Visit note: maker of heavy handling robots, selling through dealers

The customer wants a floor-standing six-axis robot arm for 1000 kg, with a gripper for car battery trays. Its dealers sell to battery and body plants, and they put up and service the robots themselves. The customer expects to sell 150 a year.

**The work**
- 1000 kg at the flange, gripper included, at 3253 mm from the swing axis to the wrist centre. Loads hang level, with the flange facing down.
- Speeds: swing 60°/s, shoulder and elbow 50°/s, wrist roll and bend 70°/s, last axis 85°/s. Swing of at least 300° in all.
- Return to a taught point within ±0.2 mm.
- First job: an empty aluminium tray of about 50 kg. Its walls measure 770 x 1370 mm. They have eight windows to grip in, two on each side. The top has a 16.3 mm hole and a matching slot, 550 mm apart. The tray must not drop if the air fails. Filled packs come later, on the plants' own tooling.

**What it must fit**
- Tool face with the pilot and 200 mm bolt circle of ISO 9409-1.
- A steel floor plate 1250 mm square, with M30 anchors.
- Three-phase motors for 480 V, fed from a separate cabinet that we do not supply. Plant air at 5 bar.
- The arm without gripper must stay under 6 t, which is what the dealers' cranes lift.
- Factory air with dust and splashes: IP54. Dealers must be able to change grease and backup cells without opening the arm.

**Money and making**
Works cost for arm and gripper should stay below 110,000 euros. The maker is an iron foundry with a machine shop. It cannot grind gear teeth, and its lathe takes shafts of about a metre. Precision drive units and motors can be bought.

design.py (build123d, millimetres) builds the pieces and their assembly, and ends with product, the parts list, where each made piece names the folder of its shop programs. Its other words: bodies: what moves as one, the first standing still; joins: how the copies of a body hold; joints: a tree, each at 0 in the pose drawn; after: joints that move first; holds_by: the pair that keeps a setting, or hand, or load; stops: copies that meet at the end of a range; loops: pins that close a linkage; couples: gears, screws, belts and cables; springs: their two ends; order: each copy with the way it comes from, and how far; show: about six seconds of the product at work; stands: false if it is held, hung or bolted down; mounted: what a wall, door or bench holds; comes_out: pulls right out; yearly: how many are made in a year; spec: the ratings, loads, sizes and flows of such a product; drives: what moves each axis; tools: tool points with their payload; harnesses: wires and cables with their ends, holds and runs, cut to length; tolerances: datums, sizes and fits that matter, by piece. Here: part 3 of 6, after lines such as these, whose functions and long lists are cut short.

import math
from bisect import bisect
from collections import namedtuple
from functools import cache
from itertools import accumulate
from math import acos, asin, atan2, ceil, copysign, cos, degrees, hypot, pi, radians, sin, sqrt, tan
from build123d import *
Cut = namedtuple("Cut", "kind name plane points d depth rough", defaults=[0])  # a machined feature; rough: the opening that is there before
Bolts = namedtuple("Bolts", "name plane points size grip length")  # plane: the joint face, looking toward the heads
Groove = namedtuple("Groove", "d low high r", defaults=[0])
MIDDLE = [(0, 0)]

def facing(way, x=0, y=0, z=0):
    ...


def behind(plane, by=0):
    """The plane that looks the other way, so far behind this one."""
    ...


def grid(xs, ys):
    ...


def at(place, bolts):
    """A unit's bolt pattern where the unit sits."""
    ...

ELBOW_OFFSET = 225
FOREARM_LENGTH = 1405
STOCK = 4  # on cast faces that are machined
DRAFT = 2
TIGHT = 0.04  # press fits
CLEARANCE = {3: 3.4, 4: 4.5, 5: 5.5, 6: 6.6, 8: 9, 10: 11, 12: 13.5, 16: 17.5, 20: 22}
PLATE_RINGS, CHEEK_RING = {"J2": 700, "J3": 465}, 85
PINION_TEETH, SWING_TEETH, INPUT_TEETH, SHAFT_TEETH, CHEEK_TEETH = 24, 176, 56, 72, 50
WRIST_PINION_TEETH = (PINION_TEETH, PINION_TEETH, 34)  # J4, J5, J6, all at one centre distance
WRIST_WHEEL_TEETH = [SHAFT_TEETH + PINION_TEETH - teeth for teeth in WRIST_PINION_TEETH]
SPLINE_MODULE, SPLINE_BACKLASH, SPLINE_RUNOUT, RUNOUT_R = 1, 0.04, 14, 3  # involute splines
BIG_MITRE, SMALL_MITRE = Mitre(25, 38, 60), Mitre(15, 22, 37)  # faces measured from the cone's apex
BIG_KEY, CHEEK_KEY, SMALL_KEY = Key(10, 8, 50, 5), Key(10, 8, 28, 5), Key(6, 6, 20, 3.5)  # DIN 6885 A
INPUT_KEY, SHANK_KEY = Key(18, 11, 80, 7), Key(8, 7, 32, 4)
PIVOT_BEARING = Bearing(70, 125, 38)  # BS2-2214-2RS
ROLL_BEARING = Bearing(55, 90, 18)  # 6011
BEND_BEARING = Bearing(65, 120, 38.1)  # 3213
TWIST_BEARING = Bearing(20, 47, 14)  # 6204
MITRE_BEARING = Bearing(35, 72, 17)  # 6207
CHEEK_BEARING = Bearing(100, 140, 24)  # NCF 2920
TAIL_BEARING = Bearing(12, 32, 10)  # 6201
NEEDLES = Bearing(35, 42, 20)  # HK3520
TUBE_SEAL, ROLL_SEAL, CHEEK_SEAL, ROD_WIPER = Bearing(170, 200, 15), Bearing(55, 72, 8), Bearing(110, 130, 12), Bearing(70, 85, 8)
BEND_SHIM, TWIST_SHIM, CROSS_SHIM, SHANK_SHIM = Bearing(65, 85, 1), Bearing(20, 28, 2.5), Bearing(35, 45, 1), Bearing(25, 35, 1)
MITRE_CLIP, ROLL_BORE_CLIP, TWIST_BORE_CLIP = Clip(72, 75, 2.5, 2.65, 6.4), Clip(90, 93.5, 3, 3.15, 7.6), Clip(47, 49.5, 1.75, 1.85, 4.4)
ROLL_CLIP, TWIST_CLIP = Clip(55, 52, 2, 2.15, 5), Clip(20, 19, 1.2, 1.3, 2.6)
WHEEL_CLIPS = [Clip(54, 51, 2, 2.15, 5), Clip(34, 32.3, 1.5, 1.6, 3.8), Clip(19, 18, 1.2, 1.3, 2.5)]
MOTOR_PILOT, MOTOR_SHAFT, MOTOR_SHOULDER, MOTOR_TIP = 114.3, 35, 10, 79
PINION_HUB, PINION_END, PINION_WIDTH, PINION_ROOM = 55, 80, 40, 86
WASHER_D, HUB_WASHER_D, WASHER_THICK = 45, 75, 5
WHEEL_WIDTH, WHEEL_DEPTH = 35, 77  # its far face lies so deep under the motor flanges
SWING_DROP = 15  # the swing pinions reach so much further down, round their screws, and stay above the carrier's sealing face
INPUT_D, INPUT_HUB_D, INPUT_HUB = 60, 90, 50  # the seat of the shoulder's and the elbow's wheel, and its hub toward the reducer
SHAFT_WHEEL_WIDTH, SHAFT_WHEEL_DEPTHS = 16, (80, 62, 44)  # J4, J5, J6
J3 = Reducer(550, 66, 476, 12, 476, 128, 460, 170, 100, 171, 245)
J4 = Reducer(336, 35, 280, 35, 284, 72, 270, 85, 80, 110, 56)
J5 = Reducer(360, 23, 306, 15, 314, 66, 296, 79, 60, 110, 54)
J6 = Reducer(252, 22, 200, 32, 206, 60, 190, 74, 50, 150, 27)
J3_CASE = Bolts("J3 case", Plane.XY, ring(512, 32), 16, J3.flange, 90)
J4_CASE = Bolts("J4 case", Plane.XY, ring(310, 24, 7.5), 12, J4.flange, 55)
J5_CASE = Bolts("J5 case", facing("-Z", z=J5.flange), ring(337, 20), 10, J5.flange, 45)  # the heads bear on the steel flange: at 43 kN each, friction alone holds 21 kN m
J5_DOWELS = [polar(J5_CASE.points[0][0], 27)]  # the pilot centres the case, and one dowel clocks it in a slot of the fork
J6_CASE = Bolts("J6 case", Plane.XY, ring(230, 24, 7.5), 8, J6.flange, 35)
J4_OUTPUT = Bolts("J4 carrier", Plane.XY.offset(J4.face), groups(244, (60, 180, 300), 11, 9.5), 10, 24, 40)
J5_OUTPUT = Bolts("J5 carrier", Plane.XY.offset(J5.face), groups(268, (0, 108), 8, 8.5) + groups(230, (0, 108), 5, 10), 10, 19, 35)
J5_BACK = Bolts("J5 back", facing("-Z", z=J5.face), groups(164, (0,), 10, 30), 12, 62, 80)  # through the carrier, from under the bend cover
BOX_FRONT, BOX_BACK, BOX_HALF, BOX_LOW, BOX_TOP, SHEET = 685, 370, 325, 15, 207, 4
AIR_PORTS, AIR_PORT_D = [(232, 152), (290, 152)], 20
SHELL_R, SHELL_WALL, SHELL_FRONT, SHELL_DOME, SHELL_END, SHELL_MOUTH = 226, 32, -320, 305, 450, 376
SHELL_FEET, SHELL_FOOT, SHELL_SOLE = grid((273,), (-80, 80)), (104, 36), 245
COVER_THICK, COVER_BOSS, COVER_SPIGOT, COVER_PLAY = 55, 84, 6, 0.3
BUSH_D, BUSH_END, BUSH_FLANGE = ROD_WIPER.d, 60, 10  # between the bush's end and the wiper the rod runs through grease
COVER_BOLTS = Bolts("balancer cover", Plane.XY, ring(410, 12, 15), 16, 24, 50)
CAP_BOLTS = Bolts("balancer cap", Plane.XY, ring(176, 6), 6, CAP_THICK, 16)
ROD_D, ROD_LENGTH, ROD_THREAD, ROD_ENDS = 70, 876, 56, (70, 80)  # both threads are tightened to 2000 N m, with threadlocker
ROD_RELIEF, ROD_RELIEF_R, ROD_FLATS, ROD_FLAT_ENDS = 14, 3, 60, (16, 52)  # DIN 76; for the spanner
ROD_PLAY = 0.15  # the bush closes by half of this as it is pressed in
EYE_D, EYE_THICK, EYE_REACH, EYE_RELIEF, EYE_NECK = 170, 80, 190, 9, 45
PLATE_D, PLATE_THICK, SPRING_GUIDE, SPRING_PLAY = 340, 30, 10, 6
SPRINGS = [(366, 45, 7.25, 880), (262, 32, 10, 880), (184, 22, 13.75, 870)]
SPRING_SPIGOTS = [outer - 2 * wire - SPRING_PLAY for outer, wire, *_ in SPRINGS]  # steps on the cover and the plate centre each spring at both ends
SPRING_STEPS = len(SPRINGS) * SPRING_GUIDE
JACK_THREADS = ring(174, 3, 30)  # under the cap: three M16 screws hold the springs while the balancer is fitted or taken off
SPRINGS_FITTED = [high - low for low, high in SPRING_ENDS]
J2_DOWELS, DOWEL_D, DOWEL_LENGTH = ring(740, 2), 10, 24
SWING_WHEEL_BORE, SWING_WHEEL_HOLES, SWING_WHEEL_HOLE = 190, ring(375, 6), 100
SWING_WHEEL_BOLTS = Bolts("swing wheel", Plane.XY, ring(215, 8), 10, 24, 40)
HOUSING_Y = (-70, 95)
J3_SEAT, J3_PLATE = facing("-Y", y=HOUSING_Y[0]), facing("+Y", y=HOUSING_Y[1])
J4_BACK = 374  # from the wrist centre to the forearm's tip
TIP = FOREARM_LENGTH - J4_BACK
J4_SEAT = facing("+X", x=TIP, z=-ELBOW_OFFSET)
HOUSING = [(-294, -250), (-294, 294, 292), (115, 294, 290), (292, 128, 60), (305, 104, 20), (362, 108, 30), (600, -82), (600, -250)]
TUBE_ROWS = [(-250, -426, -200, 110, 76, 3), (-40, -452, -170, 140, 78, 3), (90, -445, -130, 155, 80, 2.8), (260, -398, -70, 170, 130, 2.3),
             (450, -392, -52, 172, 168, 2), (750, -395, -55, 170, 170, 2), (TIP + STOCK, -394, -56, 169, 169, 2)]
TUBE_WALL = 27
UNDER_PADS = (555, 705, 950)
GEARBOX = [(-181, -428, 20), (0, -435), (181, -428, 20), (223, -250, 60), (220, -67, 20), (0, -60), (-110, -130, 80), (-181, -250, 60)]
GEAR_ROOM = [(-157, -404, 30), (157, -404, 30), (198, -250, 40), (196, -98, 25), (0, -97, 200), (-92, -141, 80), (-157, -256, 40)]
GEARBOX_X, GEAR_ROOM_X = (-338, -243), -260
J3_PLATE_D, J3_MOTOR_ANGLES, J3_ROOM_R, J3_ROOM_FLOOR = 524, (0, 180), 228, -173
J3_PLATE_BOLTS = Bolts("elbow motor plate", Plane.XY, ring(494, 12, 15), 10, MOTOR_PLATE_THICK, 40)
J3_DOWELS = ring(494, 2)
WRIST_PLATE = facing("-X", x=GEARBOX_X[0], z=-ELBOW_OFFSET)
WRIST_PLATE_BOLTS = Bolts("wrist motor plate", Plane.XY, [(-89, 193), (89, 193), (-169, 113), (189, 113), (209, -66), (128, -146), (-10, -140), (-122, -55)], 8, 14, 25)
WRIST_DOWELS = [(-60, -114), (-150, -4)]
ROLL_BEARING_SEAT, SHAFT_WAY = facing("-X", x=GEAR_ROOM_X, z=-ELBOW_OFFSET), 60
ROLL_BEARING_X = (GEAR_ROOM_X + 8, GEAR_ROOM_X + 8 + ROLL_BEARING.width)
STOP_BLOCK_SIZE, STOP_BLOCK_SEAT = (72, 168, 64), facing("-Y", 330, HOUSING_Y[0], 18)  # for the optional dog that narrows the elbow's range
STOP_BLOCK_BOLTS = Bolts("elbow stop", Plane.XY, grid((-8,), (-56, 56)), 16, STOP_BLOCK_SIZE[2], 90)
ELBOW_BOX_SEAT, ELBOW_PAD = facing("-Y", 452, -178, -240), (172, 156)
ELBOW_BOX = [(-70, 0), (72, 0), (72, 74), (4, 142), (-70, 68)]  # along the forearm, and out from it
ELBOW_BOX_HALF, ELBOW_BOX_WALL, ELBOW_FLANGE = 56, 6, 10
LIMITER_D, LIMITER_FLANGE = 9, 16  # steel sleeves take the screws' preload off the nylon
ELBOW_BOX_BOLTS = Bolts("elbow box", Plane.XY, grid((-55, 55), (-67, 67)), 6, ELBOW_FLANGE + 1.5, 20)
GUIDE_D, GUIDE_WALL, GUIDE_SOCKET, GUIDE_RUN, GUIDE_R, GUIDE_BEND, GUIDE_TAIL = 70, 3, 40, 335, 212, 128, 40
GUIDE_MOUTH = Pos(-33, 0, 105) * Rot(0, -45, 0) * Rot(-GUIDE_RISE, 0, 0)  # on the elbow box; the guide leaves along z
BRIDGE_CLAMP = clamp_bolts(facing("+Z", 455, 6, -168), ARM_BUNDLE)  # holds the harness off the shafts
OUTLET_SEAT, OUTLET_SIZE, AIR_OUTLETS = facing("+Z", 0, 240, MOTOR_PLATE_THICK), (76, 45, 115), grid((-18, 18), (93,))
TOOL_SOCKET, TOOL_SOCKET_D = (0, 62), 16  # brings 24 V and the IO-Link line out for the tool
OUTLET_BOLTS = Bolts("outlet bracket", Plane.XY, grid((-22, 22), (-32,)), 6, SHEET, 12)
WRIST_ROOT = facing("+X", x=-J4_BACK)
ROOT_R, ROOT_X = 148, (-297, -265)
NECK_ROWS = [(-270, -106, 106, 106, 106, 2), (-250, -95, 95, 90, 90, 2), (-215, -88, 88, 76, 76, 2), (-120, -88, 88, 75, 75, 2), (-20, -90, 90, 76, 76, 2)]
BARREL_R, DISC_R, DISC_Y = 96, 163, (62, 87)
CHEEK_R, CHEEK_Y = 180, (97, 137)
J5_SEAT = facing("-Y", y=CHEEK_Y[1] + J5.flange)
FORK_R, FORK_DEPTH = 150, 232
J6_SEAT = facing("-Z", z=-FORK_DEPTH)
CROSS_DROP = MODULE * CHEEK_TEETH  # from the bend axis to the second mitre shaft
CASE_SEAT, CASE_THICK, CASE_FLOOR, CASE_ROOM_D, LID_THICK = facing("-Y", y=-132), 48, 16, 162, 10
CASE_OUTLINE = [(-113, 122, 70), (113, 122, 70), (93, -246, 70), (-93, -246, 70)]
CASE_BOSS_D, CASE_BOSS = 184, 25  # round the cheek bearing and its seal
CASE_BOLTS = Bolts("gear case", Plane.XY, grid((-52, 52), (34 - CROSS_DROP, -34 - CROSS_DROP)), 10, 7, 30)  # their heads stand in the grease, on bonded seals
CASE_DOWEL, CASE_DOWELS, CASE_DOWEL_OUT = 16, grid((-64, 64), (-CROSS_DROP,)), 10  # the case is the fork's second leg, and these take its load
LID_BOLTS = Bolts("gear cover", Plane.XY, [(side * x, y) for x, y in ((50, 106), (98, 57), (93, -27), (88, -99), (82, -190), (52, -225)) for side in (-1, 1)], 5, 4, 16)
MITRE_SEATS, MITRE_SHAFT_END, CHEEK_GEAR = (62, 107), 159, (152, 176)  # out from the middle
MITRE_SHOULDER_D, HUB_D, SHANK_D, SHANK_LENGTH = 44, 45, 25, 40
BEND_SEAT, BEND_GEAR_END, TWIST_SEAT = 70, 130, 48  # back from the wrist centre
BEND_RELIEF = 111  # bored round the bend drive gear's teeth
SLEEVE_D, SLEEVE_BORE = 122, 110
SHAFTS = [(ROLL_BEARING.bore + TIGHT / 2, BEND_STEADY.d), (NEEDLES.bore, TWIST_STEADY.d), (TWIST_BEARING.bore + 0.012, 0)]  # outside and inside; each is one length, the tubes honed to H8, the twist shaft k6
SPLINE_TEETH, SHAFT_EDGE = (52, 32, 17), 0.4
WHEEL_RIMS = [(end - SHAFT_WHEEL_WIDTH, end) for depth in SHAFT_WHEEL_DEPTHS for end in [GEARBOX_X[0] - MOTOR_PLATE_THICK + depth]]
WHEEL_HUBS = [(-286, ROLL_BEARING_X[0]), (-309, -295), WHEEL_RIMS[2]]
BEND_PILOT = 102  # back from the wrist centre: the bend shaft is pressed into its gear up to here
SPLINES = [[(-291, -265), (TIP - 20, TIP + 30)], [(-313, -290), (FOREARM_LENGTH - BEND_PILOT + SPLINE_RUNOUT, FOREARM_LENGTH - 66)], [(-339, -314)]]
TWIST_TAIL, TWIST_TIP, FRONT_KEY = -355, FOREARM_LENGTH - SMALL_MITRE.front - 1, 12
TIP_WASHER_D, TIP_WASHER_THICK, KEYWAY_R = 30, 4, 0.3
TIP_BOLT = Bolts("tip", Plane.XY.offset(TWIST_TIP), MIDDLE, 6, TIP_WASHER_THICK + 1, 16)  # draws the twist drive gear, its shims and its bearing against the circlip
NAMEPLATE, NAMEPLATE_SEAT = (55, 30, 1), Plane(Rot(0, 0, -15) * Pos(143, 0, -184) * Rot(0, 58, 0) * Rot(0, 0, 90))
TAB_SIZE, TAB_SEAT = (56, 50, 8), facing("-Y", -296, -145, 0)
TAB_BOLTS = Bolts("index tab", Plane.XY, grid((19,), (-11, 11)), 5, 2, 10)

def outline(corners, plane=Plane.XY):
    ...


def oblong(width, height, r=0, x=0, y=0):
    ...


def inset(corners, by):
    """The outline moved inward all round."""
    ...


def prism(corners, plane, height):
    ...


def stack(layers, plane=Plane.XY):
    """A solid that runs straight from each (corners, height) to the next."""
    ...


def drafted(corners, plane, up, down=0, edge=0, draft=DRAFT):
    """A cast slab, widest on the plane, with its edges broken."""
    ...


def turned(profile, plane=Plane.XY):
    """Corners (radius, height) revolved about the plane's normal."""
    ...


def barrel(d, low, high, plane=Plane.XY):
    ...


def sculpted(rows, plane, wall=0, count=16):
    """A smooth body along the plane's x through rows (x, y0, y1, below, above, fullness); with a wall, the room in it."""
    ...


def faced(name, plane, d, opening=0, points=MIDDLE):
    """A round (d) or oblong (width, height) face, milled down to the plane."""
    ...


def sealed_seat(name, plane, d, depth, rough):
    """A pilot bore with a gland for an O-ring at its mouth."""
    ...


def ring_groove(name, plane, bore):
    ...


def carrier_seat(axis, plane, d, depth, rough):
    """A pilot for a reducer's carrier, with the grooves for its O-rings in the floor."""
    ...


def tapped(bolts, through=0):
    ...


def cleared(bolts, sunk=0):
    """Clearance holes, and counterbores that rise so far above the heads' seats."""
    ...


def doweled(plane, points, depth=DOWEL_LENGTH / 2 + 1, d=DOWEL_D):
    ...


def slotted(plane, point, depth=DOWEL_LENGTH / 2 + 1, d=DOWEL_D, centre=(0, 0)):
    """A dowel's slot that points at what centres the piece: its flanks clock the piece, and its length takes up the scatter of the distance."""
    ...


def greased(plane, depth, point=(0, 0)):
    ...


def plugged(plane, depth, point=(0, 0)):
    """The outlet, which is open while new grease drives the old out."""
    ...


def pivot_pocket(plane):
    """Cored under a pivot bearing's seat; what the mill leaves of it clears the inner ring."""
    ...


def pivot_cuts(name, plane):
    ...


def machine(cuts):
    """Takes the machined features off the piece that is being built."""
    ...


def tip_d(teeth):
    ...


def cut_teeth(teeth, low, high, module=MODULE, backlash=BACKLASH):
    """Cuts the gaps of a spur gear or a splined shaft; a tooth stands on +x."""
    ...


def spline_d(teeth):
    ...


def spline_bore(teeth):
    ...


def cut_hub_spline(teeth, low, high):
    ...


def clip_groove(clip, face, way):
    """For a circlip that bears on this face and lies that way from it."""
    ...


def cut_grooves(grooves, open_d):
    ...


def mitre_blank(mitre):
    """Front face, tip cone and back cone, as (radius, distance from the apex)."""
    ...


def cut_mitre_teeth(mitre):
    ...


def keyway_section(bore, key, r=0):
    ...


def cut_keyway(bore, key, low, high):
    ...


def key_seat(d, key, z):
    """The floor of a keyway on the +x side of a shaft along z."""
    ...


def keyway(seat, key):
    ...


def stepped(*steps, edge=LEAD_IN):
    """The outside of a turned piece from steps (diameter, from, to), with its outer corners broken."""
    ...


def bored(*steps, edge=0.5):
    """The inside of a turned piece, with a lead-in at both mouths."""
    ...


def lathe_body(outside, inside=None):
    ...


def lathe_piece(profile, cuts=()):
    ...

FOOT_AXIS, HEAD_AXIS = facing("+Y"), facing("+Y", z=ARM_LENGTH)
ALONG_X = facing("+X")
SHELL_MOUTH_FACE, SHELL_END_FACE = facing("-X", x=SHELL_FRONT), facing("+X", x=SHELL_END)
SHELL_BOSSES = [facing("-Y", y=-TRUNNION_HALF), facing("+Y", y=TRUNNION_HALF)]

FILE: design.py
@cache
def shell_form():
    with BuildPart() as form:
        add(turned([(0, SHELL_FRONT - STOCK), (SHELL_R, SHELL_FRONT - STOCK), (SHELL_R, SHELL_DOME + 70, 200), (168, SHELL_END - 2, 30), (108, SHELL_END - 1), (104, SHELL_END + STOCK), (0, SHELL_END + STOCK)], ALONG_X))
        for boss in SHELL_BOSSES:  # each trunnion boss runs out in a wedge
            add(barrel(166, -70, STOCK, boss))
            add(stack([([(-100, -92, 60), (380, -30, 20), (380, 30, 20), (-100, 92, 60)], -62), ([(-84, -80, 60), (110, -66, 20), (110, 66, 20), (-84, 80, 60)], -8)], boss))
        add([drafted(oblong(*SHELL_FOOT, 8, *p), facing("-Z", z=-196), SHELL_SOLE - 196, edge=3) for p in SHELL_FEET])  # it stands on these when it is off the robot
    return form.part


def shell_rooms():
    r, mouth = SHELL_R - SHELL_WALL, SHELL_MOUTH / 2 - STOCK
    room = turned([(0, SHELL_FRONT - 10), (mouth, SHELL_FRONT - 10), (mouth, SHELL_FRONT + 45, 20), (r, SHELL_FRONT + 85, 20), (r, SHELL_DOME + 62, 180), (158, SHELL_END - 24, 20), (70, SHELL_END - 24, 4),
                   (70, SHELL_END + 10), (0, SHELL_END + 10)], ALONG_X)
    return [room, *map(pivot_pocket, SHELL_BOSSES)]


SHELL_CUTS = [
    faced("mouth", SHELL_MOUTH_FACE, 2 * SHELL_R + 4, 356), Cut("seat", "cover pilot", SHELL_MOUTH_FACE, MIDDLE, SHELL_MOUTH, 66, SHELL_MOUTH - 2 * STOCK), tapped(at(SHELL_MOUTH_FACE, COVER_BOLTS)),
    faced("end", SHELL_END_FACE, 220, 136), tapped(at(SHELL_END_FACE, CAP_BOLTS)), Cut("tap", "jacking threads", SHELL_END_FACE, JACK_THREADS, 16, 30),
    *(cut for boss in SHELL_BOSSES for cut in pivot_cuts("trunnion", boss)),
]


def make_balancer_shell():
    with BuildPart() as shell:
        add(shell_form())
        add(shell_rooms(), mode=Mode.SUBTRACT)
        machine(SHELL_CUTS)
    return shell.part


def spring_steps(z, rough):
    """The spigots under the outer spring's seat; each further spring stands on the spigot of the one before."""
    return [Cut("spigot", "spring guide", facing("-Z", z=z - SPRING_GUIDE * (k + 1)), MIDDLE, SPRING_SPIGOTS[k], SPRING_GUIDE, rough[k]) for k in reversed(range(len(SPRINGS)))]


BUSH_SEAT = facing("-Z", z=-COVER_SPIGOT - SPRING_STEPS)
ROD_NIPPLE = facing("-Y", y=-65, z=(BUSH_END + COVER_BOSS - ROD_WIPER.width) / 2)


def balancer_cover_form():
    levels = [*range(-COVER_SPIGOT - SPRING_STEPS, 0, SPRING_GUIDE), 0]
    steps = [(d / 2 + STOCK + lean, z - STOCK) for d, *ends in zip([*SPRING_SPIGOTS[::-1], SHELL_MOUTH], levels, levels[1:]) for lean, z in enumerate(ends)]
    return turned([(0, steps[0][1]), *steps, (SHELL_R, -STOCK), (SHELL_R - 2, 42, 26), (65.5, COVER_THICK, 6), (64, COVER_BOSS + STOCK), (0, COVER_BOSS + STOCK)])


BALANCER_COVER_CUTS = [faced("bush flange seat", BUSH_SEAT, SPRING_SPIGOTS[-1] + 12, 74), *spring_steps(-COVER_SPIGOT, [d + 12 for d in (SHELL_MOUTH, *SPRING_SPIGOTS)]),
                       Cut("spigot", "spigot", facing("-Z", z=-COVER_SPIGOT), MIDDLE, SHELL_MOUTH - COVER_PLAY, COVER_SPIGOT, 2 * SHELL_R + 4), faced("boss", Plane.XY.offset(COVER_BOSS), 140, 74),
                       Cut("seat", "bush seat", BUSH_SEAT, MIDDLE, BUSH_D, BUSH_END + 2 - BUSH_SEAT.origin.Z, BUSH_D - 2 * STOCK),
                       Cut("seat", "wiper seat", Plane.XY.offset(COVER_BOSS), MIDDLE, ROD_WIPER.d, COVER_BOSS - BUSH_END, BUSH_D - 2 * STOCK), *cleared(COVER_BOLTS, 24), *greased(ROD_NIPPLE, 24)]


def make_balancer_cover():
    with BuildPart() as cover:
        add(balancer_cover_form())
        machine(BALANCER_COVER_CUTS)
    return cover.part


BUSH_ENDS = (BUSH_SEAT.origin.Z - BUSH_FLANGE, BUSH_END)
ROD_BUSH = (stepped((BUSH_D + 10, BUSH_ENDS[0], BUSH_SEAT.origin.Z), (BUSH_D + 0.1, BUSH_SEAT.origin.Z, BUSH_END)), bored((ROD_D, *BUSH_ENDS), edge=1))
ROD = (stepped((ROD_THREAD, -ROD_ENDS[0], 0), (ROD_D - ROD_PLAY, 0, ROD_LENGTH), (ROD_THREAD, ROD_LENGTH, ROD_LENGTH + ROD_ENDS[1]), edge=1),)
ROD_RELIEFS = [Groove(ROD_THREAD - 2 * ROD_RELIEF_R, low, low + ROD_RELIEF, ROD_RELIEF_R) for low in (-ROD_RELIEF, ROD_LENGTH)]

ROD_CUTS = [faced("spanner flat", facing(way, side * ROD_FLATS / 2, 0, sum(ROD_FLAT_ENDS) / 2), (ROD_D, ROD_FLAT_ENDS[1] - ROD_FLAT_ENDS[0]))._replace(depth=6) for way, side in (("+X", 1), ("-X", -1))]
SPRING_PLATE_CUTS = [*spring_steps(0, [PLATE_D + 4] * len(SPRINGS)), Cut("seat", "rod pilot", facing("-Z", z=-SPRING_STEPS), MIDDLE, ROD_D, SPRING_STEPS),
                     Cut("bore", "rod hole", facing("-Z"), MIDDLE, ROD_THREAD + 1, PLATE_THICK + 0.5)]
EYE_FACE = Plane.XY.offset(EYE_THICK / 2)
EYE_OUTLINE = [(-EYE_D / 2, -EYE_D / 2, EYE_D / 2), (40, -EYE_D / 2, EYE_D / 2), (100, -EYE_NECK, 40), (EYE_REACH, -EYE_NECK), (EYE_REACH, EYE_NECK), (100, EYE_NECK, 40),
               (40, EYE_D / 2, EYE_D / 2), (-EYE_D / 2, EYE_D / 2, EYE_D / 2)]
EYE_CUTS = [Cut("seat", "bearing seat", EYE_FACE, MIDDLE, PIVOT_BEARING.d - TIGHT, (EYE_THICK + PIVOT_BEARING.width) / 2, 100), Cut("bore", "shoulder", Plane.XY.offset(-PIVOT_BEARING.width / 2), MIDDLE, 112, 21.5, 100),
            Cut("tap", "rod thread", facing("+X", x=EYE_REACH - EYE_RELIEF), MIDDLE, ROD_THREAD, ROD_ENDS[0] + 8 - EYE_RELIEF),
            Cut("bore", "thread relief", facing("+X", x=EYE_REACH), MIDDLE, ROD_THREAD + 1, EYE_RELIEF)]


def make_rod_bush():
    return lathe_piece(ROD_BUSH)


def make_balancer_rod():
    with BuildPart() as rod:
        add(lathe_body(*ROD))
        cut_grooves(ROD_RELIEFS, ROD_D)
        machine(ROD_CUTS)
    return rod.part


def make_spring_plate():
    with BuildPart() as spring_plate:
        add(barrel(PLATE_D, -SPRING_STEPS, PLATE_THICK))
        machine(SPRING_PLATE_CUTS)
    return spring_plate.part


def make_rod_eye():
    with BuildPart() as eye:
        extrude(outline(EYE_OUTLINE), amount=EYE_THICK / 2, both=True)
        machine(EYE_CUTS)
    return eye.part


def tube(d, bore, length):
    with BuildPart() as piece:
        with BuildSketch():
            Circle(d / 2)
            Circle(bore / 2, mode=Mode.SUBTRACT)
        extrude(amount=length)
    return piece.part


def spring(k):
    outer, wire, *_ = SPRINGS[k]
    return tube(outer, outer - 2 * wire, SPRINGS_FITTED[k])


def make_outer_spring():
    return spring(0)


def make_inner_spring():
    return spring(1)


def make_core_spring():
    return spring(2)


# ---------------------------------------------------------------- forearm
SIDE = facing("-Y")
WINDOW = Plane((462, 6, 28), (238, 0, -190), (190, 0, 238))  # in the slope of the gusset
CABLE_EXIT = facing("+Y", 400, 0, -160)


@cache
def forearm_form():
    near, far = -HOUSING_Y[0], HOUSING_Y[1]
    with BuildPart() as form:
        add(sculpted(TUBE_ROWS, SIDE))
        add(prism(GEARBOX, facing("+X", x=GEARBOX_X[0] - STOCK), GEARBOX_X[1] - GEARBOX_X[0] + STOCK))
        add(turned([(0, -8), (284, -8), (288, 130), (0, 130)], J3_SEAT), mode=Mode.SUBTRACT)  # room for the reducer
        add(turned([(0, -8), (270, -8), (274, 140), (0, 140)], J3_PLATE), mode=Mode.SUBTRACT)  # and for the motor plate
        add(drafted(HOUSING, SIDE, near - 5, far - 5, 8))
        add(barrel(J3.d + 4, -20, STOCK, J3_SEAT))
        add(barrel(J3_PLATE_D + 4, -far, STOCK, J3_PLATE))
        add(drafted(oblong(STOP_BLOCK_SIZE[0], STOP_BLOCK_SIZE[1], 8), behind(STOP_BLOCK_SEAT, -STOCK), 40, draft=-DRAFT))
        add(drafted(oblong(*ELBOW_PAD, 12), behind(ELBOW_BOX_SEAT, -STOCK), 50, draft=-8))
        add(drafted(oblong(44, 40, 8, 20, 292), SIDE, near, far - 10))  # equipment pads
        add([drafted([(x - 34, -380), (x - 16, -410, 8), (x + 16, -410, 8), (x + 34, -380)], SIDE, 45, 45, 4) for x in UNDER_PADS])
    return form.part


@cache
def forearm_rooms():
    """The dry hollow with the shafts' tunnel, the elbow's gear room and the wrist's gear room."""
    with BuildPart() as hollow:
        add(sculpted([(-219, -428, -197, 112, 76, 3), *TUBE_ROWS[1:6], (TIP - 50, *TUBE_ROWS[6][1:])], SIDE, TUBE_WALL))
        add(prism([(230, 86), (352, 86, 10), (560, -82), (560, -150), (230, -150)], SIDE.offset(26), -90))
        add(turned([(0, -200), (294, -200), (294, 34), (308, 44), (308, 200), (0, 200)], SIDE), mode=Mode.SUBTRACT)
        add(barrel(J4.spigot_d - 2 * STOCK, -60, 10, J4_SEAT))
        add(prism([(-31, -191, 14), (56, -191, 14), (56, -330), (-31, -330)], facing("+X", x=-222), 570))
        add(barrel(104, -50, 0, ROLL_BEARING_SEAT), mode=Mode.SUBTRACT)  # the boss of the roll shaft's seal
        add(prism(oblong(160, 84, 10), WINDOW.offset(10), -190))
        add(prism(oblong(124, 98, 20), ELBOW_BOX_SEAT.offset(10), -100))
        add(prism(oblong(130, 90, 40), CABLE_EXIT.offset(70), 110))
        bridge = BRIDGE_CLAMP.plane.origin
        add(prism([(200, -190), (575, -190, 30), (575, -60), (555, -60), (555, bridge.Z, 12), (200, bridge.Z)], facing("-Y", y=bridge.Y + 20), 40), mode=Mode.SUBTRACT)
    with BuildPart() as elbow:
        add(turned([(0, -110), (J3_ROOM_R, -110), (J3_ROOM_R, -68), (266, -64, 12), (266, 26, 12), (J3_ROOM_R, 30), (J3_ROOM_R, 90), (0, 90)], SIDE))
        add(prism(oblong(100, 160, x=GEAR_ROOM_X - 26, y=-140), SIDE.offset(100), -220), mode=Mode.SUBTRACT)
        split(bisect_by=Plane.XY.offset(J3_ROOM_FLOOR))
    return [hollow.part, elbow.part, prism(GEAR_ROOM, facing("+X", x=GEAR_ROOM_X), -90), barrel(SHAFT_WAY - 2 * STOCK, -60, 10, ROLL_BEARING_SEAT)]


EYEBOLT_SEAT = facing("+Z", TIP - 70, 0, -55)
ROLL_SEAL_SEAT, ROLL_SEAL_DEPTH = facing("-X", ROLL_BEARING_X[1], 0, -ELBOW_OFFSET), ROLL_SEAL.width + 4
FOREARM_CUTS = [
    faced("J3 seat", J3_SEAT, J3.d + 8, 340), *sealed_seat("J3", J3_SEAT, J3.spigot_d, J3.spigot + 1, 340), tapped(at(J3_SEAT, J3_CASE)),
    faced("stop pad", STOP_BLOCK_SEAT, (76, 172)), tapped(at(STOP_BLOCK_SEAT, STOP_BLOCK_BOLTS)), faced("box pad", ELBOW_BOX_SEAT, (180, 164)), tapped(at(ELBOW_BOX_SEAT, ELBOW_BOX_BOLTS)),
    Cut("tap", "equipment threads", facing("-Y", 20, HOUSING_Y[0], 298), grid((-10, 10), (0,)), 8, 16),
    faced("plate seat", J3_PLATE, J3_PLATE_D + 8, 340), ring_groove("plate", J3_PLATE, PLATE_RINGS["J3"]), tapped(at(J3_PLATE, J3_PLATE_BOLTS)), doweled(J3_PLATE, J3_DOWELS),
    faced("J4 seat", J4_SEAT, 346, 266), *sealed_seat("J4", J4_SEAT, J4.spigot_d, J4.spigot + 2, J4.spigot_d - 2 * STOCK), tapped(at(J4_SEAT, J4_CASE)),
    faced("gearbox", WRIST_PLATE, (420, 390), points=[(21, 22)]), tapped(at(WRIST_PLATE, WRIST_PLATE_BOLTS)), doweled(WRIST_PLATE, WRIST_DOWELS),
    Cut("seat", "roll bearing seat", ROLL_BEARING_SEAT, MIDDLE, ROLL_BEARING.d, ROLL_BEARING_X[1] - GEAR_ROOM_X, SHAFT_WAY - 2 * STOCK),
    Cut("groove", "circlip groove", facing("-X", ROLL_BEARING_X[0] - ROLL_BORE_CLIP.slot, 0, -ELBOW_OFFSET), MIDDLE, ROLL_BORE_CLIP.groove, ROLL_BORE_CLIP.slot, ROLL_BEARING.d),
    Cut("seat", "roll seal seat", ROLL_SEAL_SEAT, MIDDLE, ROLL_SEAL.d, ROLL_SEAL_DEPTH, SHAFT_WAY - 2 * STOCK),
    Cut("bore", "shaft way", ROLL_SEAL_SEAT.offset(-ROLL_SEAL_DEPTH), MIDDLE, SHAFT_WAY, 14, SHAFT_WAY - 2 * STOCK),
    Cut("tap", "eyebolt thread", EYEBOLT_SEAT, MIDDLE, 12, TUBE_WALL + 6), tapped(BRIDGE_CLAMP),
]


def make_forearm():
    with BuildPart() as forearm:
        add(forearm_form())
        add(forearm_rooms(), mode=Mode.SUBTRACT)
        machine(FOREARM_CUTS)
    return forearm.part


def make_elbow_box():
    across, mouth = facing("-Y", y=ELBOW_BOX_HALF), Plane(GUIDE_MOUTH)
    with BuildPart() as box:
        add(prism(ELBOW_BOX, across, 2 * ELBOW_BOX_HALF))
        fillet(box.edges().filter_by(lambda edge: edge.center().Z > 1), 4)
        add(prism(oblong(ELBOW_PAD[0] - 24, ELBOW_PAD[1] - 2, 8), Plane.XY, ELBOW_FLANGE))
        add(prism([(x, z - 8 * (z < 10), r) for x, z, r in inset(ELBOW_BOX, ELBOW_BOX_WALL)], across.offset(ELBOW_BOX_WALL), 2 * (ELBOW_BOX_HALF - ELBOW_BOX_WALL)), mode=Mode.SUBTRACT)
        add([barrel(GUIDE_D + 12, -6, 6, mouth), barrel(GUIDE_D + 26, -GUIDE_SOCKET - 3, -5.5, mouth)])
        add(turned([(0, -GUIDE_SOCKET - 4), (GUIDE_D / 2 - GUIDE_WALL, -GUIDE_SOCKET - 4), (GUIDE_D / 2 - GUIDE_WALL, -GUIDE_SOCKET), (GUIDE_D / 2 + 0.15, -GUIDE_SOCKET), (GUIDE_D / 2 + 0.15, 5), (GUIDE_D / 2 + 2, 7), (0, 7)], mouth), mode=Mode.SUBTRACT)
        machine([Cut("drill", "sleeve holes", Plane.XY.offset(ELBOW_FLANGE), ELBOW_BOX_BOLTS.points, LIMITER_D + 0.3, ELBOW_FLANGE)])
    return box.part


def make_outlet_bracket():
    width, foot, height = OUTLET_SIZE
    with BuildPart() as bracket:
        add(prism([(-foot, 0), (0, 0, 2 * SHEET), (0, height), (-SHEET, height), (-SHEET, SHEET, SHEET), (-foot, SHEET)], facing("+X", x=-width / 2), width))
        machine([*cleared(OUTLET_BOLTS), Cut("drill", "outlets", facing("-Y", y=-SHEET), AIR_OUTLETS, AIR_PORT_D + 0.5, SHEET),
                 Cut("drill", "socket hole", facing("-Y", y=-SHEET), [TOOL_SOCKET], TOOL_SOCKET_D + 0.5, SHEET)])
    return bracket.part


def make_cable_guide():
    with BuildPart() as guide:
        with BuildLine(Plane.XZ):
            run = Line((0, 0), (0, GUIDE_RUN))
            bend = JernArc(run @ 1, run % 1, GUIDE_R, -GUIDE_BEND)
            Line(bend @ 1, bend @ 1 + (bend % 1) * GUIDE_TAIL)
        with BuildSketch():
            Circle(GUIDE_D / 2)
            Circle(GUIDE_D / 2 - GUIDE_WALL, mode=Mode.SUBTRACT)
        sweep()
    return guide.part


# ---------------------------------------------------------------- gears and shafts
def pinion(teeth, depth, width):
    """A pinion as it sits under its motor's flange; the teeth end so deep, and past the shaft's end they stand round its washer."""
    steps = [(PINION_HUB, -PINION_END, -depth)] * (depth < PINION_END) + [(tip_d(teeth), -depth, width - depth), (PINION_HUB, width - depth, -MOTOR_SHOULDER)]
    bores = [(WASHER_D + 2, -depth, -PINION_END)] * (depth > PINION_END) + [(MOTOR_SHAFT, -PINION_END, -MOTOR_SHOULDER)]
    return Spur((stepped(*steps, edge=0.5), bored(*bores)), teeth, -depth, width - depth, MOTOR_SHAFT, BIG_KEY)


def shaft_wheel(k, recess=0, *hub):
    """The roll and bend wheels are dished, so that the next wheel's hub and the circlips lie inside them."""
    rim, seat, teeth = WHEEL_RIMS[k], WHEEL_HUBS[k], WRIST_WHEEL_TEETH[k]
    bores = [(recess, rim[0], seat[0])] * (recess > 0) + [(spline_bore(SPLINE_TEETH[k]), *seat)]
    return Spur((stepped((tip_d(teeth), *rim), *hub, edge=0.5), bored(*bores)), teeth, *rim, bores[-1][0], spline=SPLINE_TEETH[k])


Spur = namedtuple("Spur", "blank teeth low high bore key spline", defaults=[0, None, 0])
MAIN_PINION, SWING_PINION = pinion(PINION_TEETH, PINION_END, PINION_WIDTH), pinion(PINION_TEETH, PINION_END + SWING_DROP, PINION_WIDTH)
WRIST_PINIONS = [pinion(teeth, depth, SHAFT_WHEEL_WIDTH) for teeth, depth in zip(WRIST_PINION_TEETH, SHAFT_WHEEL_DEPTHS)]
INPUT_WHEEL = Spur((stepped((INPUT_HUB_D, -INPUT_HUB, 0), (tip_d(INPUT_TEETH), 0, WHEEL_WIDTH), edge=0.5), bored((INPUT_D, -INPUT_HUB, WHEEL_WIDTH))), INPUT_TEETH, 0, WHEEL_WIDTH, INPUT_D, INPUT_KEY)
SHAFT_WHEELS = [shaft_wheel(0, 78, (96, WHEEL_RIMS[0][1], GEAR_ROOM_X - 6), (64, GEAR_ROOM_X - 6, WHEEL_HUBS[0][1])), shaft_wheel(1, 50, (70, WHEEL_RIMS[1][1], WHEEL_HUBS[1][1])), shaft_wheel(2)]
CHEEK_HUB = MITRE_SEATS[1] + MITRE_BEARING.width
CHEEK_WHEEL = Spur((stepped((HUB_D + 3, CHEEK_HUB, CHEEK_GEAR[0]), (tip_d(CHEEK_TEETH), *CHEEK_GEAR), edge=0.5),
                    bored((MITRE_BEARING.bore, CHEEK_HUB, MITRE_SHAFT_END + 1), (WASHER_D + 2, MITRE_SHAFT_END + 1, CHEEK_GEAR[1]))), CHEEK_TEETH, *CHEEK_GEAR, MITRE_BEARING.bore, CHEEK_KEY)


def spur_gear(spur):
    """The shop grinds no flanks, so the spur gears are finish-hobbed in tempered steel, which bears 750 MPa there against 540 at the motors' stall torque,
    and go out to be gas-nitrided, which needs no quench and leaves their form"""
    ends = spur.blank[0][0][1], spur.blank[0][-1][1]
    with BuildPart() as gear:
        add(lathe_body(*spur.blank))
        cut_teeth(spur.teeth, spur.low, spur.high)
        if spur.spline:
            cut_hub_spline(spur.spline, *ends)
        else:
            cut_keyway(spur.bore, spur.key, *ends)
    return gear.part


def make_swing_pinion():
    return spur_gear(SWING_PINION)


def make_main_pinion():
    return spur_gear(MAIN_PINION)


def make_roll_pinion():
    return spur_gear(WRIST_PINIONS[0])


def make_bend_pinion():
    return spur_gear(WRIST_PINIONS[1])


def make_twist_pinion():
    return spur_gear(WRIST_PINIONS[2])


def make_input_wheel():
    return spur_gear(INPUT_WHEEL)


def make_roll_wheel():
    return spur_gear(SHAFT_WHEELS[0])


def make_bend_wheel():
    return spur_gear(SHAFT_WHEELS[1])


def make_twist_wheel():
    return spur_gear(SHAFT_WHEELS[2])


def make_cheek_wheel():
    return spur_gear(CHEEK_WHEEL)


SWING_WHEEL_CUTS = [Cut("seat", "pilot", Plane.XY.offset(WHEEL_WIDTH), MIDDLE, SWING_WHEEL_BORE, WHEEL_WIDTH + 0.5, SWING_WHEEL_BORE - 8), *cleared(SWING_WHEEL_BOLTS, 11),
                    Cut("spigot", "rim", Plane.XY.offset(WHEEL_WIDTH), MIDDLE, tip_d(SWING_TEETH), WHEEL_WIDTH + 0.5, tip_d(SWING_TEETH) + 6)]


def make_swing_wheel():
    with BuildPart() as wheel:
        with BuildSketch():
            Circle(tip_d(SWING_TEETH) / 2 + 1)
            with Locations(*SWING_WHEEL_HOLES):
                Circle(SWING_WHEEL_HOLE / 2, mode=Mode.SUBTRACT)
        extrude(amount=WHEEL_WIDTH)
        machine(SWING_WHEEL_CUTS)
        cut_teeth(SWING_TEETH, 0, WHEEL_WIDTH)
    return wheel.part


END_WASHER, HUB_WASHER, TIP_WASHER = ((stepped((d, 0, thick), edge=0.5), [(CLEARANCE[size] / 2, 0), (CLEARANCE[size] / 2, thick)])
                                      for d, thick, size in ((WASHER_D, WASHER_THICK, 10), (HUB_WASHER_D, WASHER_THICK, 10), (TIP_WASHER_D, TIP_WASHER_THICK, TIP_BOLT.size)))
SPACER_ENDS = (MITRE_SEATS[0] + MITRE_BEARING.width, MITRE_SEATS[1])
BEARING_SPACER = (stepped((42, *SPACER_ENDS), edge=0.5), bored((MITRE_BEARING.bore + 0.2, *SPACER_ENDS)))
SLEEVE_ENDS = (BEND_SEAT + BEND_BEARING.width, J4_BACK - J4.face)
BEARING_SLEEVE = (stepped((SLEEVE_D - 0.2, *SLEEVE_ENDS)), bored((SLEEVE_BORE, *SLEEVE_ENDS)))


def make_end_washer():
    return lathe_piece(END_WASHER)


def make_hub_washer():
    return lathe_piece(HUB_WASHER)


def make_tip_washer():
    return lathe_piece(TIP_WASHER)


def make_bearing_spacer():
    return lathe_piece(BEARING_SPACER)


def make_bearing_sleeve():
    return lathe_piece(BEARING_SLEEVE)


def shaft_steps(k):
    """A splined end reaches as far as the neck into which the hob runs out."""
    (rear, *front), d, tips = SPLINES[k], SHAFTS[k][0], spline_d(SPLINE_TEETH[k])
    low, high = rear[1] + SPLINE_RUNOUT, front[0][0] - SPLINE_RUNOUT if front else TWIST_TIP
    journal = [] if front else [(TAIL_BEARING.bore - TIGHT / 2, TWIST_TAIL, rear[0])]
    return [*journal, (tips, rear[0], low), (d, low, high), *((tips, high, end) for _, end in front)]


def shaft_blank(k):
    journal = (TAIL_BEARING.bore / 2 - TIGHT / 4, SPLINES[2][0][0])
    outside = [(*corner, RUNOUT_R) if corner == journal else corner for corner in stepped(*shaft_steps(k), edge=SHAFT_EDGE)]
    return outside, [(SHAFTS[k][1] / 2, z) for _, z in (outside[0], outside[-1])]


def shaft_grooves(k):
    (rear, *front), root = SPLINES[k], SPLINE_MODULE * (SPLINE_TEETH[k] - 2.7)
    necks = [Groove(root, start, start + SPLINE_RUNOUT, RUNOUT_R) for start in (rear[1], *(low - SPLINE_RUNOUT for low, _ in front))]
    return [*necks, *(clip_groove(*clip) for clip in SHAFT_CLIPS[k])]


# Circlips hold the roll wheel against its bearing and the bearing on the shaft, the other wheels from both sides, and the twist bearing against its gear.
SHAFT_CLIPS = [[(WHEEL_CLIPS[0], WHEEL_HUBS[0][0], -1), (ROLL_CLIP, ROLL_BEARING_X[1], 1)],
               [(WHEEL_CLIPS[1], WHEEL_HUBS[1][0], -1), (WHEEL_CLIPS[1], WHEEL_HUBS[1][1], 1)],
               [(WHEEL_CLIPS[2], WHEEL_HUBS[2][0], -1), (WHEEL_CLIPS[2], WHEEL_HUBS[2][1], 1), (TWIST_CLIP, FOREARM_LENGTH - TWIST_SEAT - TWIST_BEARING.width, -1)]]
NEEDLE_SEAT = (NEEDLES.d - TIGHT / 2, SPLINES[0][0][0], -255)
TWIST_KEY = key_seat(TWIST_BEARING.bore, SMALL_KEY, TWIST_TIP - FRONT_KEY)
TWIST_SHAFT_CUTS = [keyway(TWIST_KEY, SMALL_KEY), tapped(TIP_BOLT)]


def wrist_shaft(k, seats=(), cuts=()):
    """One of the three concentric shafts."""
    with BuildPart() as shaft:
        add(lathe_body(*shaft_blank(k)))
        cut_grooves(shaft_grooves(k), SHAFTS[k][0] + 2)
        for low, high in SPLINES[k]:
            cut_teeth(SPLINE_TEETH[k], low - RUNOUT_R, high + RUNOUT_R, SPLINE_MODULE, SPLINE_BACKLASH)
        for seat in seats:
            add(barrel(*seat), mode=Mode.SUBTRACT)
        machine(cuts)
    return shaft.part


def make_roll_shaft():
    return wrist_shaft(0, [NEEDLE_SEAT])


def make_bend_shaft():
    return wrist_shaft(1)


def make_twist_shaft():
    return wrist_shaft(2, cuts=TWIST_SHAFT_CUTS)


def mitre_profile(mitre, *steps):
    return [*mitre_blank(mitre), (steps[0][0] / 2, mitre.back), *stepped(*steps)[2:]]


BEND_SHANK, TWIST_SHANK = J5_SEAT.origin.Y - J5.face, FORK_DEPTH - J6.spigot - CROSS_DROP  # where each enters its reducer
# The ground seat of each mitre gear, from its shoulder: diameter, from, to
BEND_DRIVER_SEAT, MITRE_SHAFT_SEAT = (BEND_BEARING.bore + TIGHT / 2, BEND_SEAT - BEND_SHIM.width, BEND_GEAR_END), (MITRE_BEARING.bore + TIGHT / 2, MITRE_SEATS[0] - CROSS_SHIM.width, MITRE_SHAFT_END)
BEND_MITRE_SEAT, TWIST_MITRE_SEAT = ((SHANK_D + TIGHT, z - SHANK_SHIM.width, z + SHANK_LENGTH) for z in (BEND_SHANK, TWIST_SHANK))
TWIST_DRIVER_SEAT = (TWIST_BEARING.bore, SMALL_MITRE.front, TWIST_SEAT - TWIST_SHIM.width)  # H6 on the k6 shaft
BEND_DRIVER = (mitre_profile(BIG_MITRE, (78, BIG_MITRE.back, BEND_DRIVER_SEAT[1]), BEND_DRIVER_SEAT),
               bored((TWIST_BEARING.d - TIGHT / 2, BIG_MITRE.front, TWIST_SEAT + TWIST_BEARING.width), (spline_bore(SPLINE_TEETH[1]), TWIST_SEAT + TWIST_BEARING.width, BEND_PILOT),
                     (SHAFTS[1][0] - TIGHT, BEND_PILOT, BEND_GEAR_END)))
BEND_DRIVER_CLIP = (TWIST_BORE_CLIP, TWIST_SEAT, -1)
BEND_MITRE = (mitre_profile(BIG_MITRE, (HUB_D, BIG_MITRE.back, BEND_MITRE_SEAT[1]), BEND_MITRE_SEAT),)
TWIST_DRIVER = (mitre_profile(SMALL_MITRE, (MITRE_SHOULDER_D, SMALL_MITRE.back, TWIST_DRIVER_SEAT[2])), bored(TWIST_DRIVER_SEAT))
TWIST_KEYWAY = keyway_section(TWIST_BEARING.bore, SMALL_KEY, KEYWAY_R)
MITRE_SHAFT = (mitre_profile(SMALL_MITRE, (MITRE_SHOULDER_D, SMALL_MITRE.back, MITRE_SHAFT_SEAT[1]), MITRE_SHAFT_SEAT),)
TWIST_MITRE = (mitre_profile(SMALL_MITRE, (MITRE_SHOULDER_D, SMALL_MITRE.back, TWIST_MITRE_SEAT[1]), TWIST_MITRE_SEAT),)
BEND_MITRE_KEY, TWIST_MITRE_KEY = (key_seat(SHANK_D, SHANK_KEY, z + SHANK_LENGTH / 2) for z in (BEND_SHANK, TWIST_SHANK))
MITRE_SHAFT_KEY = key_seat(MITRE_BEARING.bore, CHEEK_KEY, (CHEEK_HUB + MITRE_SHAFT_END) / 2)
END_BOLT = Bolts("gear", Plane.XY, MIDDLE, 10, WASHER_THICK + 1, 25)
MITRE_SHAFT_CUTS = [keyway(MITRE_SHAFT_KEY, CHEEK_KEY), tapped(at(Plane.XY.offset(MITRE_SHAFT_END), END_BOLT))]


def mitre_gear(mitre, profile, broached=(), cuts=()):
    with BuildPart() as gear:
        add(lathe_body(*profile))
        cut_mitre_teeth(mitre)
        if broached:
            add(prism(broached, Plane.XY, profile[0][-1][1]), mode=Mode.SUBTRACT)
        machine(cuts)
    return gear.part


def make_bend_driver():
    with BuildPart() as gear:
        add(mitre_gear(BIG_MITRE, BEND_DRIVER))
        cut_grooves([clip_groove(*BEND_DRIVER_CLIP)], TWIST_BEARING.d - 2)
        cut_hub_spline(SPLINE_TEETH[1], BIG_MITRE.front, BEND_GEAR_END)
    return gear.part


def make_bend_mitre():
    return mitre_gear(BIG_MITRE, BEND_MITRE, cuts=[keyway(BEND_MITRE_KEY, SHANK_KEY)])


def make_twist_driver():
    return mitre_gear(SMALL_MITRE, TWIST_DRIVER, TWIST_KEYWAY)


def make_mitre_shaft():
    return mitre_gear(SMALL_MITRE, MITRE_SHAFT, cuts=MITRE_SHAFT_CUTS)


def make_twist_mitre():
    return mitre_gear(SMALL_MITRE, TWIST_MITRE, cuts=[keyway(TWIST_MITRE_KEY, SHANK_KEY)])


# ---------------------------------------------------------------- wrist
ROOT_FACE, DISC_FACE = facing("-X", x=ROOT_X[0]), facing("+Y", y=DISC_Y[1])
NOSE_FACE = CASE_SEAT.offset(CASE_FLOOR)
CROSS_AXIS, CROSS_MOUTH = facing("-Y", z=-CROSS_DROP), facing("-Y", 0, CASE_SEAT.origin.Y, -CROSS_DROP)
NAMEPLATE_OUTLINE = oblong(*NAMEPLATE[:2], 3)
WRIST_OUTLET, FORK_OUTLET, BEND_OUTLET = facing("+X", BARREL_R + 1, -52), facing("-X", -FORK_R, 0, -189), facing("+Z", -60, 0, 44)


@cache
def wrist_form():
    nose = NOSE_FACE.origin.Y - STOCK
    with BuildPart() as form:
        add(turned([(0, nose), (58, nose), (59, -103.5), (BARREL_R, -98, 6), (BARREL_R, -30), (BARREL_R - 4, -24), (BARREL_R - 2, -5, 30), (105, DISC_Y[0] - 7), (DISC_R, DISC_Y[0] - 1, 4),
                    (DISC_R, DISC_Y[1] + STOCK), (0, DISC_Y[1] + STOCK)], FOOT_AXIS))
        add(sculpted(NECK_ROWS, Plane.XY, count=12))
        add(turned([(0, ROOT_X[0] - STOCK), (ROOT_R, ROOT_X[0] - STOCK), (ROOT_R, ROOT_X[1] + 1, 4), (0, ROOT_X[1] + 5)], ALONG_X))
        for angle in (-54, 54):  # ribs between the groups of screws
            rib = Solid.make_loft([Wire.make_polygon([(r - w, y, -w), (r, y, 0), (r - w, y, w)]) for r, y, w in ((94, -8, 12), (142, DISC_Y[0] + 2, 50))], ruled=True)
            add(rib.moved(Rot(0, angle, 0)))
        add(drafted(oblong(30, 40, 5, WRIST_OUTLET.origin.X - 15, WRIST_OUTLET.origin.Y), Plane.XY, 18, 18, 3))
    return form.part


def mitre_shaft_cuts(axis, mouth):
    """The bore for a mitre shaft's two bearings and their circlip."""
    return [Cut("seat", "mitre bearing seat", axis.offset(mouth), MIDDLE, MITRE_BEARING.d, mouth - MITRE_SEATS[0], 60), Cut("bore", "mitre way", axis.offset(MITRE_SEATS[0]), MIDDLE, 67, 27, 60),
            Cut("groove", "circlip groove", axis.offset(CHEEK_HUB + MITRE_CLIP.slot), MIDDLE, MITRE_CLIP.groove, MITRE_CLIP.slot, MITRE_BEARING.d)]


def wrist_room():
    with BuildPart() as room:
        add(turned([(0, -38), (59, -38, 8), (59, 100), (0, 100)], FOOT_AXIS))
        add([barrel(115, ROOT_X[0] - 10, -BEND_SEAT - STOCK, ALONG_X), barrel(BEND_RELIEF - 2 * STOCK, -BEND_SEAT - 10, -26, ALONG_X)])
    return room.part

WRIST_CUTS = [
    faced("root", ROOT_FACE, 2 * ROOT_R + 4, 110), *carrier_seat("J4", ROOT_FACE, J4.carrier_d, -ROOT_X[0] - SLEEVE_ENDS[1], 115),
    Cut("bore", "sleeve bore", facing("-X", x=-SLEEVE_ENDS[1]), MIDDLE, SLEEVE_D, SLEEVE_ENDS[1] - SLEEVE_ENDS[0] + 1, 115),
    Cut("bore", "gear relief", facing("-X", x=-BEND_SEAT - STOCK - 1), MIDDLE, BEND_RELIEF, BEND_SEAT - BIG_MITRE.front + 15, BEND_RELIEF - 2 * STOCK - 10),
    Cut("bore", "bend bearing seat", facing("-X", x=1 - SLEEVE_ENDS[0]), MIDDLE, BEND_BEARING.d, BEND_BEARING.width - 1, BEND_RELIEF),
    Cut("back", "screw seats", facing("-X", x=ROOT_X[1]), MIDDLE, 224, 6, 2 * ROOT_R + 2), *cleared(at(WRIST_ROOT, J4_OUTPUT)),
    faced("disc", DISC_FACE, 2 * DISC_R + 4, 114), *carrier_seat("J5", DISC_FACE, J5.carrier_d, DISC_Y[1] - BEND_SHANK, 118), *cleared(at(J5_SEAT, J5_OUTPUT), 8), tapped(at(J5_SEAT, J5_BACK)),
    faced("nose", NOSE_FACE, 122, 56), Cut("spigot", "cheek bearing seat", NOSE_FACE, MIDDLE, CHEEK_BEARING.bore + TIGHT / 2, CHEEK_BEARING.width, 122),
    Cut("step", "cheek seal land", NOSE_FACE.offset(-CHEEK_BEARING.width), MIDDLE, CHEEK_SEAL.bore, 20, 122), *mitre_shaft_cuts(SIDE, -NOSE_FACE.origin.Y),
    faced("tab seat", TAB_SEAT, (44, 70), points=[(14, 0)]), tapped(at(TAB_SEAT, TAB_BOLTS))._replace(depth=9.5), *plugged(WRIST_OUTLET, 74),
]


def make_wrist_body():
    with BuildPart() as wrist:
        add(wrist_form())
        add(wrist_room(), mode=Mode.SUBTRACT)
        machine(WRIST_CUTS)
    return wrist.part


CHEEK_FACE = facing("+Y", y=CHEEK_Y[1])


def fork_gap():
    """Room for the wrist body."""
    return turned([(0, -140), (BARREL_R + 4, -140), (BARREL_R + 4, -10), (150, 48), (DISC_R + 5, 55), (DISC_R + 5, CHEEK_Y[0] + 3), (0, CHEEK_Y[0] + 3)], FOOT_AXIS)


@cache
def fork_form():
    low = -FORK_DEPTH - STOCK
    with BuildPart() as form:
        add(turned([(0, -104), (20, -104, 20), (FORK_R, -180, 16), (FORK_R, low), (0, low)]))
        add(barrel(96, 0, 110, CROSS_AXIS))
        add(prism([(-82, low), (82, low), (82, -100, 16), (-82, -100, 16)], CASE_SEAT.offset(STOCK), -38))
        add(prism([(-104, low), (104, low), (112, -150), (-112, -150)], facing("-Y", y=CHEEK_Y[0] + 2), 50))
        add([fork_gap(), prism(oblong(130, 60), NAMEPLATE_SEAT, 20)], mode=Mode.SUBTRACT)
        add(prism(inset(NAMEPLATE_OUTLINE, -2), NAMEPLATE_SEAT, -12))
        add(prism([(-108, low), (108, low), (CHEEK_R, -32, CHEEK_R), (CHEEK_R, CHEEK_R, CHEEK_R), (-CHEEK_R, CHEEK_R, CHEEK_R), (-CHEEK_R, -32, CHEEK_R)], facing("-Y", y=CHEEK_Y[0]), CHEEK_Y[0] - CHEEK_Y[1] - STOCK))
        for face in (CHEEK_FACE, CASE_SEAT):
            split(bisect_by=face.offset(STOCK), keep=Keep.BOTTOM)
    return form.part


def fork_room():
    with BuildPart() as room:
        add(turned([(0, -150), (24, -156, 6), (38, -164, 6), (38, -202), (J6.spigot_d / 2 - STOCK, -202), (J6.spigot_d / 2 - STOCK, -245), (0, -245)]))
        add(barrel(74, 16, 42, CROSS_AXIS))
    return room.part


FORK_CUTS = [
    faced("cheek", CHEEK_FACE, (370, 430), points=[(0, 28)]), *sealed_seat("J5 case", CHEEK_FACE, J5.body_d, 44, J5.body_d - 2 * STOCK), tapped(at(J5_SEAT, J5_CASE)), slotted(CHEEK_FACE, *J5_DOWELS),
    faced("J6 seat", J6_SEAT, 372, 188), *sealed_seat("J6", J6_SEAT, J6.spigot_d, J6.spigot + 2, 76), tapped(at(J6_SEAT, J6_CASE)),
    faced("case seat", CASE_SEAT, (176, 150), points=[(0, -168)]), tapped(at(CASE_SEAT, CASE_BOLTS)), doweled(CASE_SEAT, CASE_DOWELS, DOWEL_LENGTH - CASE_DOWEL_OUT, CASE_DOWEL),
    *plugged(FORK_OUTLET, 116), *mitre_shaft_cuts(CROSS_AXIS, -CASE_SEAT.origin.Y), ring_groove("case", CROSS_MOUTH, CHEEK_RING),
]


def make_wrist_fork():
    with BuildPart() as fork:
        add(fork_form())
        add(fork_room(), mode=Mode.SUBTRACT)
        machine(FORK_CUTS)
    return fork.part


CASE_TOP, CASE_AXES = Plane.XY.offset(CASE_THICK), [(0, 0), (0, -CROSS_DROP)]
CHEEK_SEAL_SEAT = Plane.XY.offset(CASE_FLOOR - CHEEK_BEARING.width - CHEEK_SEAL.width - 2)
NOSE_WAY, HUB_WAY = CHEEK_SEAL.bore + 4, 74
CASE_CUTS = [faced("cover face", CASE_TOP, (236, 378), points=[(0, -62)]), faced("fork face", facing("-Z"), (216, 158), points=[(0, 173)]),
             Cut("bore", "gear room", CASE_TOP, CASE_AXES, CASE_ROOM_D, CASE_THICK - CASE_FLOOR, HUB_WAY - 2 * STOCK),
             Cut("seat", "cheek bearing seat", Plane.XY.offset(CASE_FLOOR), MIDDLE, CHEEK_BEARING.d - TIGHT, CHEEK_BEARING.width, NOSE_WAY - 2 * STOCK),
             Cut("seat", "cheek seal seat", CHEEK_SEAL_SEAT.offset(CHEEK_SEAL.width + 2), MIDDLE, CHEEK_SEAL.d, CHEEK_SEAL.width + 2, NOSE_WAY - 2 * STOCK),
             Cut("bore", "nose way", facing("-Z", z=-CASE_BOSS), MIDDLE, NOSE_WAY, 5, NOSE_WAY - 2 * STOCK), Cut("bore", "hub way", Plane.XY.offset(CASE_FLOOR), CASE_AXES[1:], HUB_WAY, CASE_FLOOR + STOCK + 0.5, HUB_WAY - 2 * STOCK),
             *cleared(CASE_BOLTS, 9), tapped(at(CASE_TOP, LID_BOLTS)), doweled(facing("-Z"), [(x, -y) for x, y in CASE_DOWELS], CASE_DOWEL_OUT + 0.5, CASE_DOWEL)]
LID_TOP, LID_NIPPLE, LID_OUTLET = Plane.XY.offset(LID_THICK), (58, -50), (-52, 55)
LID_CUTS = [*cleared(LID_BOLTS, 6), Cut("tap", "grease nipple", LID_TOP, [LID_NIPPLE], 6, LID_THICK + 2), *plugged(LID_TOP, LID_THICK, LID_OUTLET)]
CHEEK_GASKET = (CASE_OUTLINE, oblong(CASE_ROOM_D, CASE_ROOM_D + CROSS_DROP, CASE_ROOM_D / 2 - 1, y=-CROSS_DROP / 2), [(*p, CLEARANCE[LID_BOLTS.size]) for p in LID_BOLTS.points])
